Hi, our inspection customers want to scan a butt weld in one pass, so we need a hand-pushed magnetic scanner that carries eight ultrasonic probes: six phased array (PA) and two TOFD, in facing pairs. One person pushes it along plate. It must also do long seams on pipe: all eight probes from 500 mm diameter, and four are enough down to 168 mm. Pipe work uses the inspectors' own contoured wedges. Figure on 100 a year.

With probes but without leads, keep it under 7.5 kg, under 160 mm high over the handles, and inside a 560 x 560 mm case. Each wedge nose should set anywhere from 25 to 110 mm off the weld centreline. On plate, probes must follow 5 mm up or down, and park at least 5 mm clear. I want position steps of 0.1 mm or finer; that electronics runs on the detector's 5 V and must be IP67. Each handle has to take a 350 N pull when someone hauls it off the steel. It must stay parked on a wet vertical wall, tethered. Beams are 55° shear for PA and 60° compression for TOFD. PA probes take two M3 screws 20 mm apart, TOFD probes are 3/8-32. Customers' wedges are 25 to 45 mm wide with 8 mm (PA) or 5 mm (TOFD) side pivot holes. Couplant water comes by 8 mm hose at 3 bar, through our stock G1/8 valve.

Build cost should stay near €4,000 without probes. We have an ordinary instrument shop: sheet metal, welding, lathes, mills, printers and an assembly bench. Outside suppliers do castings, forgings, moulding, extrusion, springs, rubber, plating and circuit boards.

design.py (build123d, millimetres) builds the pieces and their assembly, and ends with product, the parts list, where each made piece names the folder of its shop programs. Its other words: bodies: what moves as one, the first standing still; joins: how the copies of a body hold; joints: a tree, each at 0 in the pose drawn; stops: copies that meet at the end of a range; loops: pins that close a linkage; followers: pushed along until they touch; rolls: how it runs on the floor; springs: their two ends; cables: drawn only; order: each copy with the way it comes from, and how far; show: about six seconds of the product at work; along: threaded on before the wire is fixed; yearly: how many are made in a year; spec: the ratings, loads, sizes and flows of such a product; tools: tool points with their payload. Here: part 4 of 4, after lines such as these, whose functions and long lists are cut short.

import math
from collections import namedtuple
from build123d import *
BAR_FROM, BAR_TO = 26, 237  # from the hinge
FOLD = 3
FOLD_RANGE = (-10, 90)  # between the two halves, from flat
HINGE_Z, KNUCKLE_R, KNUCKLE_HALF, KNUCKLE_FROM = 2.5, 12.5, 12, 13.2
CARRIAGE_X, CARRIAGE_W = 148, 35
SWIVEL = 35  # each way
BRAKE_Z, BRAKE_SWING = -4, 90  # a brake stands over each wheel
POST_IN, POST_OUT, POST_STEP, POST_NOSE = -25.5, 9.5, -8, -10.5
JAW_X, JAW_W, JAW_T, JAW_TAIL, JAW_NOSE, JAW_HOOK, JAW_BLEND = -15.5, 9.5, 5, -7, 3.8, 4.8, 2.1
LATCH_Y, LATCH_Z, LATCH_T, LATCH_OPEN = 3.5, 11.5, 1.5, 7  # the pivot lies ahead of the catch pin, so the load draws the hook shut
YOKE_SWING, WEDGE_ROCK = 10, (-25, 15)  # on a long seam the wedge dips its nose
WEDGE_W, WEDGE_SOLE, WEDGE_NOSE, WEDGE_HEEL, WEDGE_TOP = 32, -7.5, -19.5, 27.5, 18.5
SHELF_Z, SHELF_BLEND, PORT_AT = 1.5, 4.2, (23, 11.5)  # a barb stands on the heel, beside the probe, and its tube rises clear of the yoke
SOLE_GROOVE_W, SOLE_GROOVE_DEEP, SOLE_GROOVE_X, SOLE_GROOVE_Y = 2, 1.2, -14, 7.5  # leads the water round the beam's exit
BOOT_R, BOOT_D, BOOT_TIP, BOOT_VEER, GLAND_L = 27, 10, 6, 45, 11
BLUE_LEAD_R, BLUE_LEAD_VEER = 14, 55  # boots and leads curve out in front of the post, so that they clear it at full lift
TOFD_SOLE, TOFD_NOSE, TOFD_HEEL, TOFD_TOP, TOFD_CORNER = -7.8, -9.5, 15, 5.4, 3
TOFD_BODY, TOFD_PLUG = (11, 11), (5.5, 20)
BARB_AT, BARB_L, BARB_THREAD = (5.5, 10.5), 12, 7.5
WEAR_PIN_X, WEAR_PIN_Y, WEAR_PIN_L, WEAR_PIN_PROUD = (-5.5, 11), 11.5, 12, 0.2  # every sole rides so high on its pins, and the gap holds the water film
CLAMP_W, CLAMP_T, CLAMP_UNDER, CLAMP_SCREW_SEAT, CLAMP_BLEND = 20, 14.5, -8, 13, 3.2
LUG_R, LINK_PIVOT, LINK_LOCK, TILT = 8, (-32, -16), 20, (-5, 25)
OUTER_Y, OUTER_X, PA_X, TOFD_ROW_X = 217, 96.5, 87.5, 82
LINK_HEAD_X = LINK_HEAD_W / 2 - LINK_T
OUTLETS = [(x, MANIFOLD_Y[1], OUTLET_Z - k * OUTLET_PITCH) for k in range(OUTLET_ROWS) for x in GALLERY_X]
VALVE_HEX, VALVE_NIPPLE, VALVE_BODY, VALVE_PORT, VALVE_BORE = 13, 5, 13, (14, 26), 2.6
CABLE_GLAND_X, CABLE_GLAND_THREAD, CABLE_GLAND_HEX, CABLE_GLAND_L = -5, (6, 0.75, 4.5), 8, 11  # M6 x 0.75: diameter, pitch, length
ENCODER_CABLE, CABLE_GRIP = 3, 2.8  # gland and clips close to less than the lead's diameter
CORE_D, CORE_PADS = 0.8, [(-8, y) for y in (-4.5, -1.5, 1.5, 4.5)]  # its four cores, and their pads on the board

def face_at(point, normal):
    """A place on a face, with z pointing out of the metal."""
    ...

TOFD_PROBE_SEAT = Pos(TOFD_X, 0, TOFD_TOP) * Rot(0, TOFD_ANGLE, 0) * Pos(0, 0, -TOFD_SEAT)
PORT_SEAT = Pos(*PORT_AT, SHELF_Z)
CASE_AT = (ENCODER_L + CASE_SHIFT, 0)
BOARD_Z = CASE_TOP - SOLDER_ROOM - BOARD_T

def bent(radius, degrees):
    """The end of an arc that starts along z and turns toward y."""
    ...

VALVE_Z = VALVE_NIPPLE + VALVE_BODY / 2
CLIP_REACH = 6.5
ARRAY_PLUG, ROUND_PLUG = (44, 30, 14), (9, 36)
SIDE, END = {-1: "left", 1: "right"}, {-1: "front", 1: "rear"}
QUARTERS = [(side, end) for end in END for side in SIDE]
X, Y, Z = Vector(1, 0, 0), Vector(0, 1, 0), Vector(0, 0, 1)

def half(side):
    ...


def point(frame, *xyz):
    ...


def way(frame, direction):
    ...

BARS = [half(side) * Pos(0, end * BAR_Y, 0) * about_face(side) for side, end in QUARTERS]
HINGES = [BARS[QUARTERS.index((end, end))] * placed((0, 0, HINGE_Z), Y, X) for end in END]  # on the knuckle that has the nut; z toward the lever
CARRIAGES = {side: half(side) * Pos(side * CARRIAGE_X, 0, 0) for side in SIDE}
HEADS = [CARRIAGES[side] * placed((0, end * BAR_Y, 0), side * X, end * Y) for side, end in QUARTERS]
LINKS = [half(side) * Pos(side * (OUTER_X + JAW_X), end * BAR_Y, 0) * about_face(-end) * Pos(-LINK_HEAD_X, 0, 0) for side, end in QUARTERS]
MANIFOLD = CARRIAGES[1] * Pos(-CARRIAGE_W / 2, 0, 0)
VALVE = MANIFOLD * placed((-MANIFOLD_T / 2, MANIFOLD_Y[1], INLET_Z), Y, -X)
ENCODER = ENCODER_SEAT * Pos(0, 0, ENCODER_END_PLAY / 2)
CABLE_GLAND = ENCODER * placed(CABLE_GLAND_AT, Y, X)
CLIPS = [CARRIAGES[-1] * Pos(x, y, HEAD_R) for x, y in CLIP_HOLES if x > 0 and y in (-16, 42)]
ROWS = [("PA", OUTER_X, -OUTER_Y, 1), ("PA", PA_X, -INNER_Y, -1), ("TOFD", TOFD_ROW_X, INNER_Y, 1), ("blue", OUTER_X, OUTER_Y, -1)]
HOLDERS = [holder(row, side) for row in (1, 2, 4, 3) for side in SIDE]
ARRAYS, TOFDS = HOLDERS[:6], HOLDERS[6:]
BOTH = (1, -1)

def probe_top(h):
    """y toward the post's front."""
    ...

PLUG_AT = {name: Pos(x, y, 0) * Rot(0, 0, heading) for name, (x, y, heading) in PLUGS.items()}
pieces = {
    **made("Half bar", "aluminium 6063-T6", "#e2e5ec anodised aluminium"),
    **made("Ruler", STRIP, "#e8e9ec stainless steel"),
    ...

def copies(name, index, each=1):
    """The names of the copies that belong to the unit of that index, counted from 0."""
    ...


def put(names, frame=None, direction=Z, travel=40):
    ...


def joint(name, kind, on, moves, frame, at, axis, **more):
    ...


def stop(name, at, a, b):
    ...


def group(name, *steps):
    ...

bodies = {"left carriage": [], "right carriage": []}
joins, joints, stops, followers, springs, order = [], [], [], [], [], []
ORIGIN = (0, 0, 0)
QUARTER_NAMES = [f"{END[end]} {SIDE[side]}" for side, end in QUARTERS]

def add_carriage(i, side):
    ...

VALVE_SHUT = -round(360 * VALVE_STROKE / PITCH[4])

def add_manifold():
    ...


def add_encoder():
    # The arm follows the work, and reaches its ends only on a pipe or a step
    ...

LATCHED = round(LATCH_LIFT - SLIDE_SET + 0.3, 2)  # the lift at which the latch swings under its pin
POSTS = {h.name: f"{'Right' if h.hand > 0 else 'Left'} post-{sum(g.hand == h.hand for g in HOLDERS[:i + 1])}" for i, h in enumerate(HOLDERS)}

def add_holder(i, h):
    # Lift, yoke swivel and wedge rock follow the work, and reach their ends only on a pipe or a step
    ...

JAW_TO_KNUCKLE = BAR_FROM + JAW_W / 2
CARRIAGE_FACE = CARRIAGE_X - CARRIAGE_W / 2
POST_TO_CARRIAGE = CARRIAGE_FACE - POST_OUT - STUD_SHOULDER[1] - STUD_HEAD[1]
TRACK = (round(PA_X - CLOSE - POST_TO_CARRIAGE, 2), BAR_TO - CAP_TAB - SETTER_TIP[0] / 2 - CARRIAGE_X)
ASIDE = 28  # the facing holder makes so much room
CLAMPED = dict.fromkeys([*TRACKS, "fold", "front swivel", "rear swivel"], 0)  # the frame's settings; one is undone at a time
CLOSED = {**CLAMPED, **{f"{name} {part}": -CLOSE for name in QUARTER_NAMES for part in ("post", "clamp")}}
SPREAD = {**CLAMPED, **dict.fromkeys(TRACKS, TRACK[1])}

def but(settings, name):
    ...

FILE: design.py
def add_quarter(i, side, end):
    """A half bar with its inner holder."""
    b, k, name, facing = BARS[i], LINKS[i], QUARTER_NAMES[i], f"{END[end]} {SIDE[-side]}"
    bar, ruler, knuckle, clamp, link, screw, sleeve, beam = *(f"{n}-{i + 1}" for n in ("Half bar", "Ruler", "Knuckle", "Link clamp", "Link", "Clamp screw", "Sleeve")), f"Carriage beam-{i % 2 + 1}"
    stop_pin, pins, jaw, knobs = f"Hinge stop pin-{i + 1}", copies("Tongue pin", i, 2), f"Jaw-{len(HOLDERS) + i + 1}", copies("Thumb screw", len(HOLDERS) + i, 2)
    inner, outer = (next(n for n, h in enumerate(HOLDERS) if h.carrier == f"{name} {on}") for on in ("post", "link"))
    bodies[name + " bar"] = [bar, ruler, knuckle, f"End cap-{i + 1}", f"Cap screw-{i + 1}", stop_pin, *pins]
    bodies[name + " sleeve"], bodies[name + " clamp"], bodies[name + " link"] = [sleeve, f"Shoe-{i + 1}", f"Carriage screw-{i + 1}"], [clamp, jaw, screw, *knobs], [link]
    joins.extend([[ruler, bar, "glue"], [knuckle, bar, "glue"], [stop_pin, knuckle, "press"], *[[p, piece, "press"] for p in pins for piece in (bar, knuckle)]])
    x, raised = ROWS[HOLDERS[inner].row - 1][1], {"lift " + h.name: LATCHED for h in HOLDERS if h.carrier.startswith(END[end])}
    setting = [round(BAR_FROM - POST_IN - x, 2), round(POST_TO_CARRIAGE + TRACK[1] - x, 2)]
    joint(name + " post", "slide", name + " bar", name + " post", b, (x + JAW_X, 0, 0), X, range=setting, holds_by=[f"Jaw-{inner + 1}", bar], after={**SPREAD, **raised, facing + " post": ASIDE})
    stop(name + " post", setting[0], POSTS[HOLDERS[inner].name], knuckle), stop(name + " post", setting[1], f"Latch stud-{inner + 1}", sleeve)
    x = OUTER_X + JAW_X + side * end * LINK_HEAD_X
    setting = [round(JAW_TO_KNUCKLE - x, 2), round(CARRIAGE_FACE + TRACK[1] - CLAMP_W / 2 - x, 2)]
    joint(name + " clamp", "slide", name + " bar", name + " clamp", b, (x, 0, 0), X, range=setting, holds_by=[jaw, bar], after={**SPREAD, **raised, facing + " clamp": ASIDE})
    stop(name + " clamp", setting[0], jaw, knuckle), stop(name + " clamp", setting[1], clamp, beam)
    joint(name + " tilt", "hinge", name + " clamp", name + " link", k, (0, *LINK_PIVOT), X, range=list(TILT), holds_by=[knobs[1], link], lifted=True)
    stop(name + " tilt", TILT[0], link, knobs[1]), stop(name + " tilt", TILT[1], link, knobs[1])
    inner, outer = add_holder(inner, HOLDERS[inner]), add_holder(outer, HOLDERS[outer])
    arm = group(name + " link", put(clamp), put(jaw, k, Y), put(screw, k), put(link, k, -X), put(knobs, k, -X))
    return group(name + " bar", put(bar), put(knuckle, b, -X), put(pins, b), put(stop_pin, b, Y), put(ruler, b)), [put(inner, b, X, 260), put(arm, b, X, 220), put(outer, b, X, 140)]


def add_crossbar(i, end):
    h, owner, other = HINGES[i], QUARTERS.index((end, end)), QUARTERS.index((-end, end))
    nut, disc, washer, lever = (f"{n}-{i + 1}" for n in ("Hinge nut", "Friction disc", "Hinge washer", "Clamping lever"))
    (first, on_first), (second, on_second) = add_quarter(owner, end, end), add_quarter(other, -end, end)
    bodies[QUARTER_NAMES[owner] + " bar"] += [nut, disc, washer, lever]
    joins.append([nut, f"Knuckle-{owner + 1}", "press"])
    return group(END[end] + " crossbar", put(first), put(nut, h, -Z), put(disc, h), put(second, h), put(washer, h), put(lever, h), *on_first, *on_second)


def add_frame():
    """The front bar carries the settings; the rear bar follows it through the two carriages."""
    fold = [limit - 2 * FOLD for limit in FOLD_RANGE]
    spread = {**but(SPREAD, "fold"), **{f"{name} {part}": 80 for name in QUARTER_NAMES for part in ("post", "clamp")}}
    for i, end in enumerate(END):
        left, right, lead = 2 * i, 2 * i + 1, end < 0
        name, bar_left, bar_right = END[end], BARS[left], BARS[right]
        joint(name + " swivel", "hinge", "left carriage", name + " left sleeve", bar_left, (CARRIAGE_X, 0, 0), -X, range=[-SWIVEL, SWIVEL],
              holds_by=[f"Shoe-{left + 1}", "Carriage beam-1"], after={**but(CLAMPED, name + " swivel"), "fold": -2 * FOLD}, lifted=True)
        for limit in (-SWIVEL, SWIVEL):
            stop(name + " swivel", limit, f"Carriage screw-{left + 1}", "Carriage beam-1")
        joint("left track" if lead else "left track rear", "slide", name + " left sleeve", name + " left bar", bar_left, (CARRIAGE_X, 0, 0), -X,
              holds_by=[f"Carriage screw-{left + 1}", f"Half bar-{left + 1}"], lifted=True, range=list(TRACK), after=but(CLOSED, "left track"))
        joint("fold" if lead else "fold rear", "hinge", name + " left bar", name + " right bar", bar_right, (0, 0, HINGE_Z), Y,
              holds_by=[f"Friction disc-{i + 1}", f"Knuckle-{i + 2}"], lifted=True, range=fold, after=spread)
        joint("right track" if lead else "right track rear", "slide", name + " right bar", name + " right sleeve", bar_right, (CARRIAGE_X, 0, 0), X,
              holds_by=[f"Carriage screw-{right + 1}", f"Half bar-{right + 1}"], lifted=True, range=list(TRACK), after=but(CLOSED, "right track"))
    joint("right swivel", "hinge", "front right sleeve", "right carriage", BARS[1], (CARRIAGE_X, 0, 0), X, range=[-SWIVEL, SWIVEL],
          holds_by=["Shoe-2", "Carriage beam-2"], after={**but(CLAMPED, "front swivel"), "fold": -2 * FOLD}, lifted=True)
    for limit in (-SWIVEL, SWIVEL):
        stop("right swivel", limit, "Carriage screw-2", "Carriage beam-2")
    for i, side in enumerate(SIDE):
        for track, k in ((SIDE[side] + " track", i + 1), (SIDE[side] + " track rear", i + 3)):
            stop(track, TRACK[0], f"Latch stud-{i + 3}", f"Sleeve-{i + 1}"), stop(track, TRACK[1], f"Carriage screw-{k}", f"End cap-{k}")
    for limit in fold:
        stop("fold", limit, "Hinge stop pin-1", "Knuckle-2"), stop("fold rear", limit, "Hinge stop pin-3", "Knuckle-4")


left, right = add_carriage(0, -1) + add_encoder(), add_carriage(1, 1) + add_manifold()
left, right = group("left carriage", *left), group("right carriage", *right)
crossbars = [add_crossbar(i, end) for i, end in enumerate(END)]
add_frame()
plugs = [*copies("Array plug", 0, len(ARRAYS)), *copies("Coaxial plug", 0, len(TOFDS)), "Encoder plug-1"]
order += [put(left), *[put(bar, CARRIAGES[-1], X, 130) for bar in crossbars], put(right, CARRIAGES[1], X, 130)]
for i, (b, head) in enumerate(zip(BARS, HEADS)):
    order += [put(f"Carriage screw-{i + 1}", head, X), put(f"End cap-{i + 1}", b, X), put(f"Cap screw-{i + 1}", b, X)]
order.append(put(plugs, Location()))


def probe_cable(h, *route):
    """From the probe's outlet, over points in the frame of its half, to its plug."""
    if h.kind == "TOFD":
        held, d, height = [h.wedge * TOFD_PROBE_SEAT * Pos(0, 0, TOFD_BODY[1] + TOFD_PLUG[1])], 3, ROUND_PLUG[0] / 2
    elif h.kind == "PA":
        boot = probe_top(h) * bent(BOOT_R, BOOT_VEER)
        held, d, height = [boot, boot * Pos(0, 0, BOOT_TIP)], 5, ARRAY_PLUG[2] / 2
    else:
        gland = probe_top(h) * Pos(0, 0, GLAND_L)
        held, d, height = [gland, gland * bent(BLUE_LEAD_R, BLUE_LEAD_VEER)], 4, ARRAY_PLUG[2] / 2
    start, *on_wedge = (["wedge " + h.name, point(at, *ORIGIN), way(at, Z)] for at in held)
    return cable(d, start, [*on_wedge, *route], h.name, height)


def cable(d, start, route, plug, height):
    return {"d": d, "finish": "black rubber", "through": [start, *route, ["left carriage", point(PLUG_AT[plug], 0, 0, height), way(PLUG_AT[plug], X)]]}


def via(body, side, at, heading):
    """A point on a cable's way, x outward from the hinge."""
    return [body, point(half(side), side * at[0], *at[1:]), way(half(side), Vector(side * heading[0], *heading[1:]).normalized())]


LEFT, RIGHT = "left carriage", "right carriage"
left_1, right_1, left_2, right_2, left_4, right_4, left_3, right_3 = HOLDERS

# Supply: the flaw detector, which is left out. It pulses each probe through that probe's own lead and plug (100 V, under 0.1 W).
# Encoder rail: 5 V, 25 mA from the detector's encoder socket; four cores (5 V, ground, A, B) run from the 5-pin plug to the board's pads.
# There is no motor, so no driver and no stop circuit; the brakes are set by hand.
# The water tubes are not fitted: one of 8 mm to the valve, and eight of 4 mm from the manifold to the wedges' barbs, with a Y-piece for the two on each TOFD wedge.
cables = [
    probe_cable(left_1, via("slide left 1", -1, (106, -236, -7), (1, 0.1, 0.2)), via(LEFT, -1, (152, -212, -8), (1, 0.7, -0.1)), via(LEFT, -1, (210, -165, -25), (1, 0.95, -0.35)), via(LEFT, -1, (292, -69, -52), (1, 0.8, -0.1))),
    probe_cable(right_1, via("slide right 1", 1, (106, -236, -8), (1, 0.05, 0.1)), via(RIGHT, 1, (184, -218, -25), (1, 0.25, -0.25)), via(RIGHT, 1, (276, -177, -53), (1, 0.5, -0.15))),
    probe_cable(left_2, via("slide left 2", -1, (86, -32, -4), (0.5, 0.7, 0.5)), via(LEFT, -1, (122, 35, 50), (0.35, 0.8, 0.45)), via(LEFT, -1, (148, 72, 64), (0.8, 0.6, -0.1)),
                via(LEFT, -1, (178, 104, 10), (0.1, 0, -1)), via(LEFT, -1, (188, 75, -40), (0.25, -1, -0.3)), via(LEFT, -1, (240, 30, -46), (1, -0.6, -0.15)), via(LEFT, -1, (309, -2, -56), (1, -0.3, -0.05))),
    probe_cable(right_2, via("slide right 2", 1, (86, -32, -4), (0.5, 0.7, 0.5)), via(RIGHT, 1, (113, 40, 34), (0.25, 0.9, 0.2)), via(RIGHT, 1, (145, 92, 36), (0.7, 0.7, -0.15)),
                via(RIGHT, 1, (200, 114, -8), (0.8, 0, -0.6)), via(RIGHT, 1, (268, 86, -45), (0.8, -0.6, -0.25))),
    probe_cable(left_4, via("slide left 4", -1, (106, 238, -19), (1, -0.15, 0)), via(LEFT, -1, (160, 185, -25), (0.4, -1, -0.1)), via(LEFT, -1, (196, 75, -52), (0.25, -1, -0.2)),
                via(LEFT, -1, (236, 8, -63), (0.7, -1, 0)), via(LEFT, -1, (285, -42, -62), (1, -0.9, 0))),
    probe_cable(right_4, via("slide right 4", 1, (106, 238, -19), (1, -0.15, 0)), via(RIGHT, 1, (170, 195, -28), (1, -0.8, -0.2)), via(RIGHT, 1, (268, 125, -52), (1, -0.55, -0.1))),
    probe_cable(left_3, via("rear left post", -1, (12, 66, 10), (-0.7, 0, 0.7)), via("rear left bar", -1, (12, 70, 58), (0.4, 0.1, 0.9)), via(LEFT, -1, (65, 85, 75), (1, 0.25, -0.1)),
                via(LEFT, -1, (140, 118, 15), (0.7, 0.1, -0.7)), via(LEFT, -1, (180, 85, -32), (0.3, -1, -0.2)), via(LEFT, -1, (250, 16, -60), (1, -0.6, -0.1)), via(LEFT, -1, (315, 8, -61), (1, 0.1, 0))),
    probe_cable(right_3, via("rear right post", 1, (34, 70, 15), (-0.4, 0.1, 0.9)), via("rear left bar", -1, (12, 76, 58), (0.8, 0.15, 0.6)), via(LEFT, -1, (65, 89, 73), (1, 0.25, -0.1)),
                via(LEFT, -1, (140, 122, 13), (0.7, 0.1, -0.7)), via(LEFT, -1, (184, 88, -26), (0.4, -1, -0.15)), via(LEFT, -1, (258, 30, -56), (1, -0.5, -0.1)), via(LEFT, -1, (320, 22, -61), (1, 0.1, 0))),
    # The encoder's lead climbs ahead of the front brake lever's swing and arches over it, through the handle.
    cable(ENCODER_CABLE, ["encoder arm", point(CABLE_GLAND, 0, 0, -CABLE_GLAND_THREAD[2]), way(CABLE_GLAND, Z)], [
        ["encoder arm", point(CABLE_GLAND, 0, 0, CABLE_GLAND_L), way(CABLE_GLAND, Z)], via(LEFT, -1, (180, -66, 12), (-0.15, 0.1, 1)), via(LEFT, -1, (166, -46, 42), (-0.65, 0.7, 0.1)),
        *[[LEFT, point(c, CLIP_REACH, 0, ENCODER_CABLE / 2 + 1), way(c, Y)] for c in CLIPS], via(LEFT, -1, (126, 90, 19), (0, 1, -0.35)),
        via(LEFT, -1, (150, 122, -22), (0.9, 0, -0.5)), via(LEFT, -1, (204, 82, -60), (0.3, -1, -0.15)), via(LEFT, -1, (275, 36, -63), (1, -0.2, 0))], "encoder", ROUND_PLUG[0] / 2),
    *[{"d": CORE_D, "finish": "black rubber", "through": [["encoder arm", point(CABLE_GLAND, 0, 0, -CABLE_GLAND_THREAD[2]), way(CABLE_GLAND, -Z)],
                                                          ["encoder arm", point(ENCODER * Pos(*CASE_AT), *pad, BOARD_Z), way(ENCODER, Z)]]} for pad in CORE_PADS],
]


def setting(value, *kinds):
    return {j["name"]: value for j in joints if any(kind in j["name"] for kind in kinds) and "plunger" not in j["name"]}


show = [
    {"move": {**CLAMPED, "roll": 180}, "seconds": 1.5},
    {"move": {**setting(BRAKE_SWING, "brake"), **setting(LATCHED, "lift")}, "seconds": 0.5},
    {"move": {**setting(LATCH_OPEN, "latch"), **setting(55, "track")}, "seconds": 0.6},
    {"move": {**setting(50, "post", "clamp"), **setting(15, "tilt")}, "seconds": 0.6},
    {"move": {"fold": 40, **setting(YOKE_SWING / 2, "yoke swivel"), **setting(-10, "wedge rock")}, "seconds": 0.9},
    {"move": {"fold": 0, **setting(0, "yoke swivel", "wedge rock")}, "seconds": 0.7},
    {"move": setting(0, "post", "clamp", "tilt", "track", "latch"), "seconds": 0.6},
    {"move": setting(0, "brake", "lift"), "seconds": 0.4},
    {"move": {"roll": 0}, "seconds": 1.2},
]

product = {
    "name": "Hand-pushed magnetic weld scanner for eight ultrasonic probes",
    "yearly": 100,
    "pieces": pieces,
    "bodies": bodies,
    "joins": joins,
    "joints": joints,
    "stops": stops,
    "loops": [{"between": ["rear right sleeve", "right carriage"], "at": point(HEADS[3], 0, 0, w * CARRIAGE_W / 2), "axis": way(HEADS[3], Z)} for w in BOTH],
    "followers": followers,
    "springs": springs,
    "rolls": {"along": [0, 1, 0], "wheels": [*[[f"{name} wheel", f"Pole flange-{2 * i + 1}"] for i, name in enumerate(QUARTER_NAMES)], ["encoder wheel", "Encoder wheel-1"]]},
    "cables": cables,
    "order": order,
    "show": show,
    "tools": [{"on": f"PA wedge-{i + 1}", "at": point(h.wedge, 0, 0, WEDGE_SOLE - WEAR_PIN_PROUD), "payload_kg": 0.125} for i, h in enumerate(ARRAYS)]
    + [{"on": f"TOFD wedge-{i + 1}", "at": point(h.wedge, 0, 0, TOFD_SOLE - WEAR_PIN_PROUD), "payload_kg": 0.05} for i, h in enumerate(TOFDS)],
    # The 5 V and the IP 67 are the encoder's.
    "spec": {"grams": 6100, "volts": 5, "ip": 67, "mates": [["Manifold-1", "G1/8"]],
             "loads": [{"on": f"Handle-{i + 1}", "newtons": 350, "way": [0, 0, 1]} for i in range(2)],  # pulling two magnetic wheels off the plate
             "flows": [*[{"of": "water", "bar": 3, "in": point(VALVE, 0, VALVE_PORT[1] - 2, VALVE_Z), "out": point(MANIFOLD * face_at(at, Y), 0, 0, BARB_L - 1), "bore": 1.2,
                          "open": {"water valve": 0}, "shut": {"water valve": VALVE_SHUT}} for at in (OUTLETS[0], OUTLETS[-1])],
                       {"of": "water", "in": point(left_1.wedge * PORT_SEAT, 0, 0, BARB_L - 1), "out": point(left_1.wedge, *PORT_AT, WEDGE_SOLE + SOLE_GROOVE_DEEP / 2), "bore": 1.2},
                       {"of": "water", "in": point(left_3.wedge, *BARB_AT, TOFD_TOP + BARB_L - 1), "out": point(left_3.wedge, *BARB_AT, TOFD_SOLE + 1), "bore": 1.2}]},
}
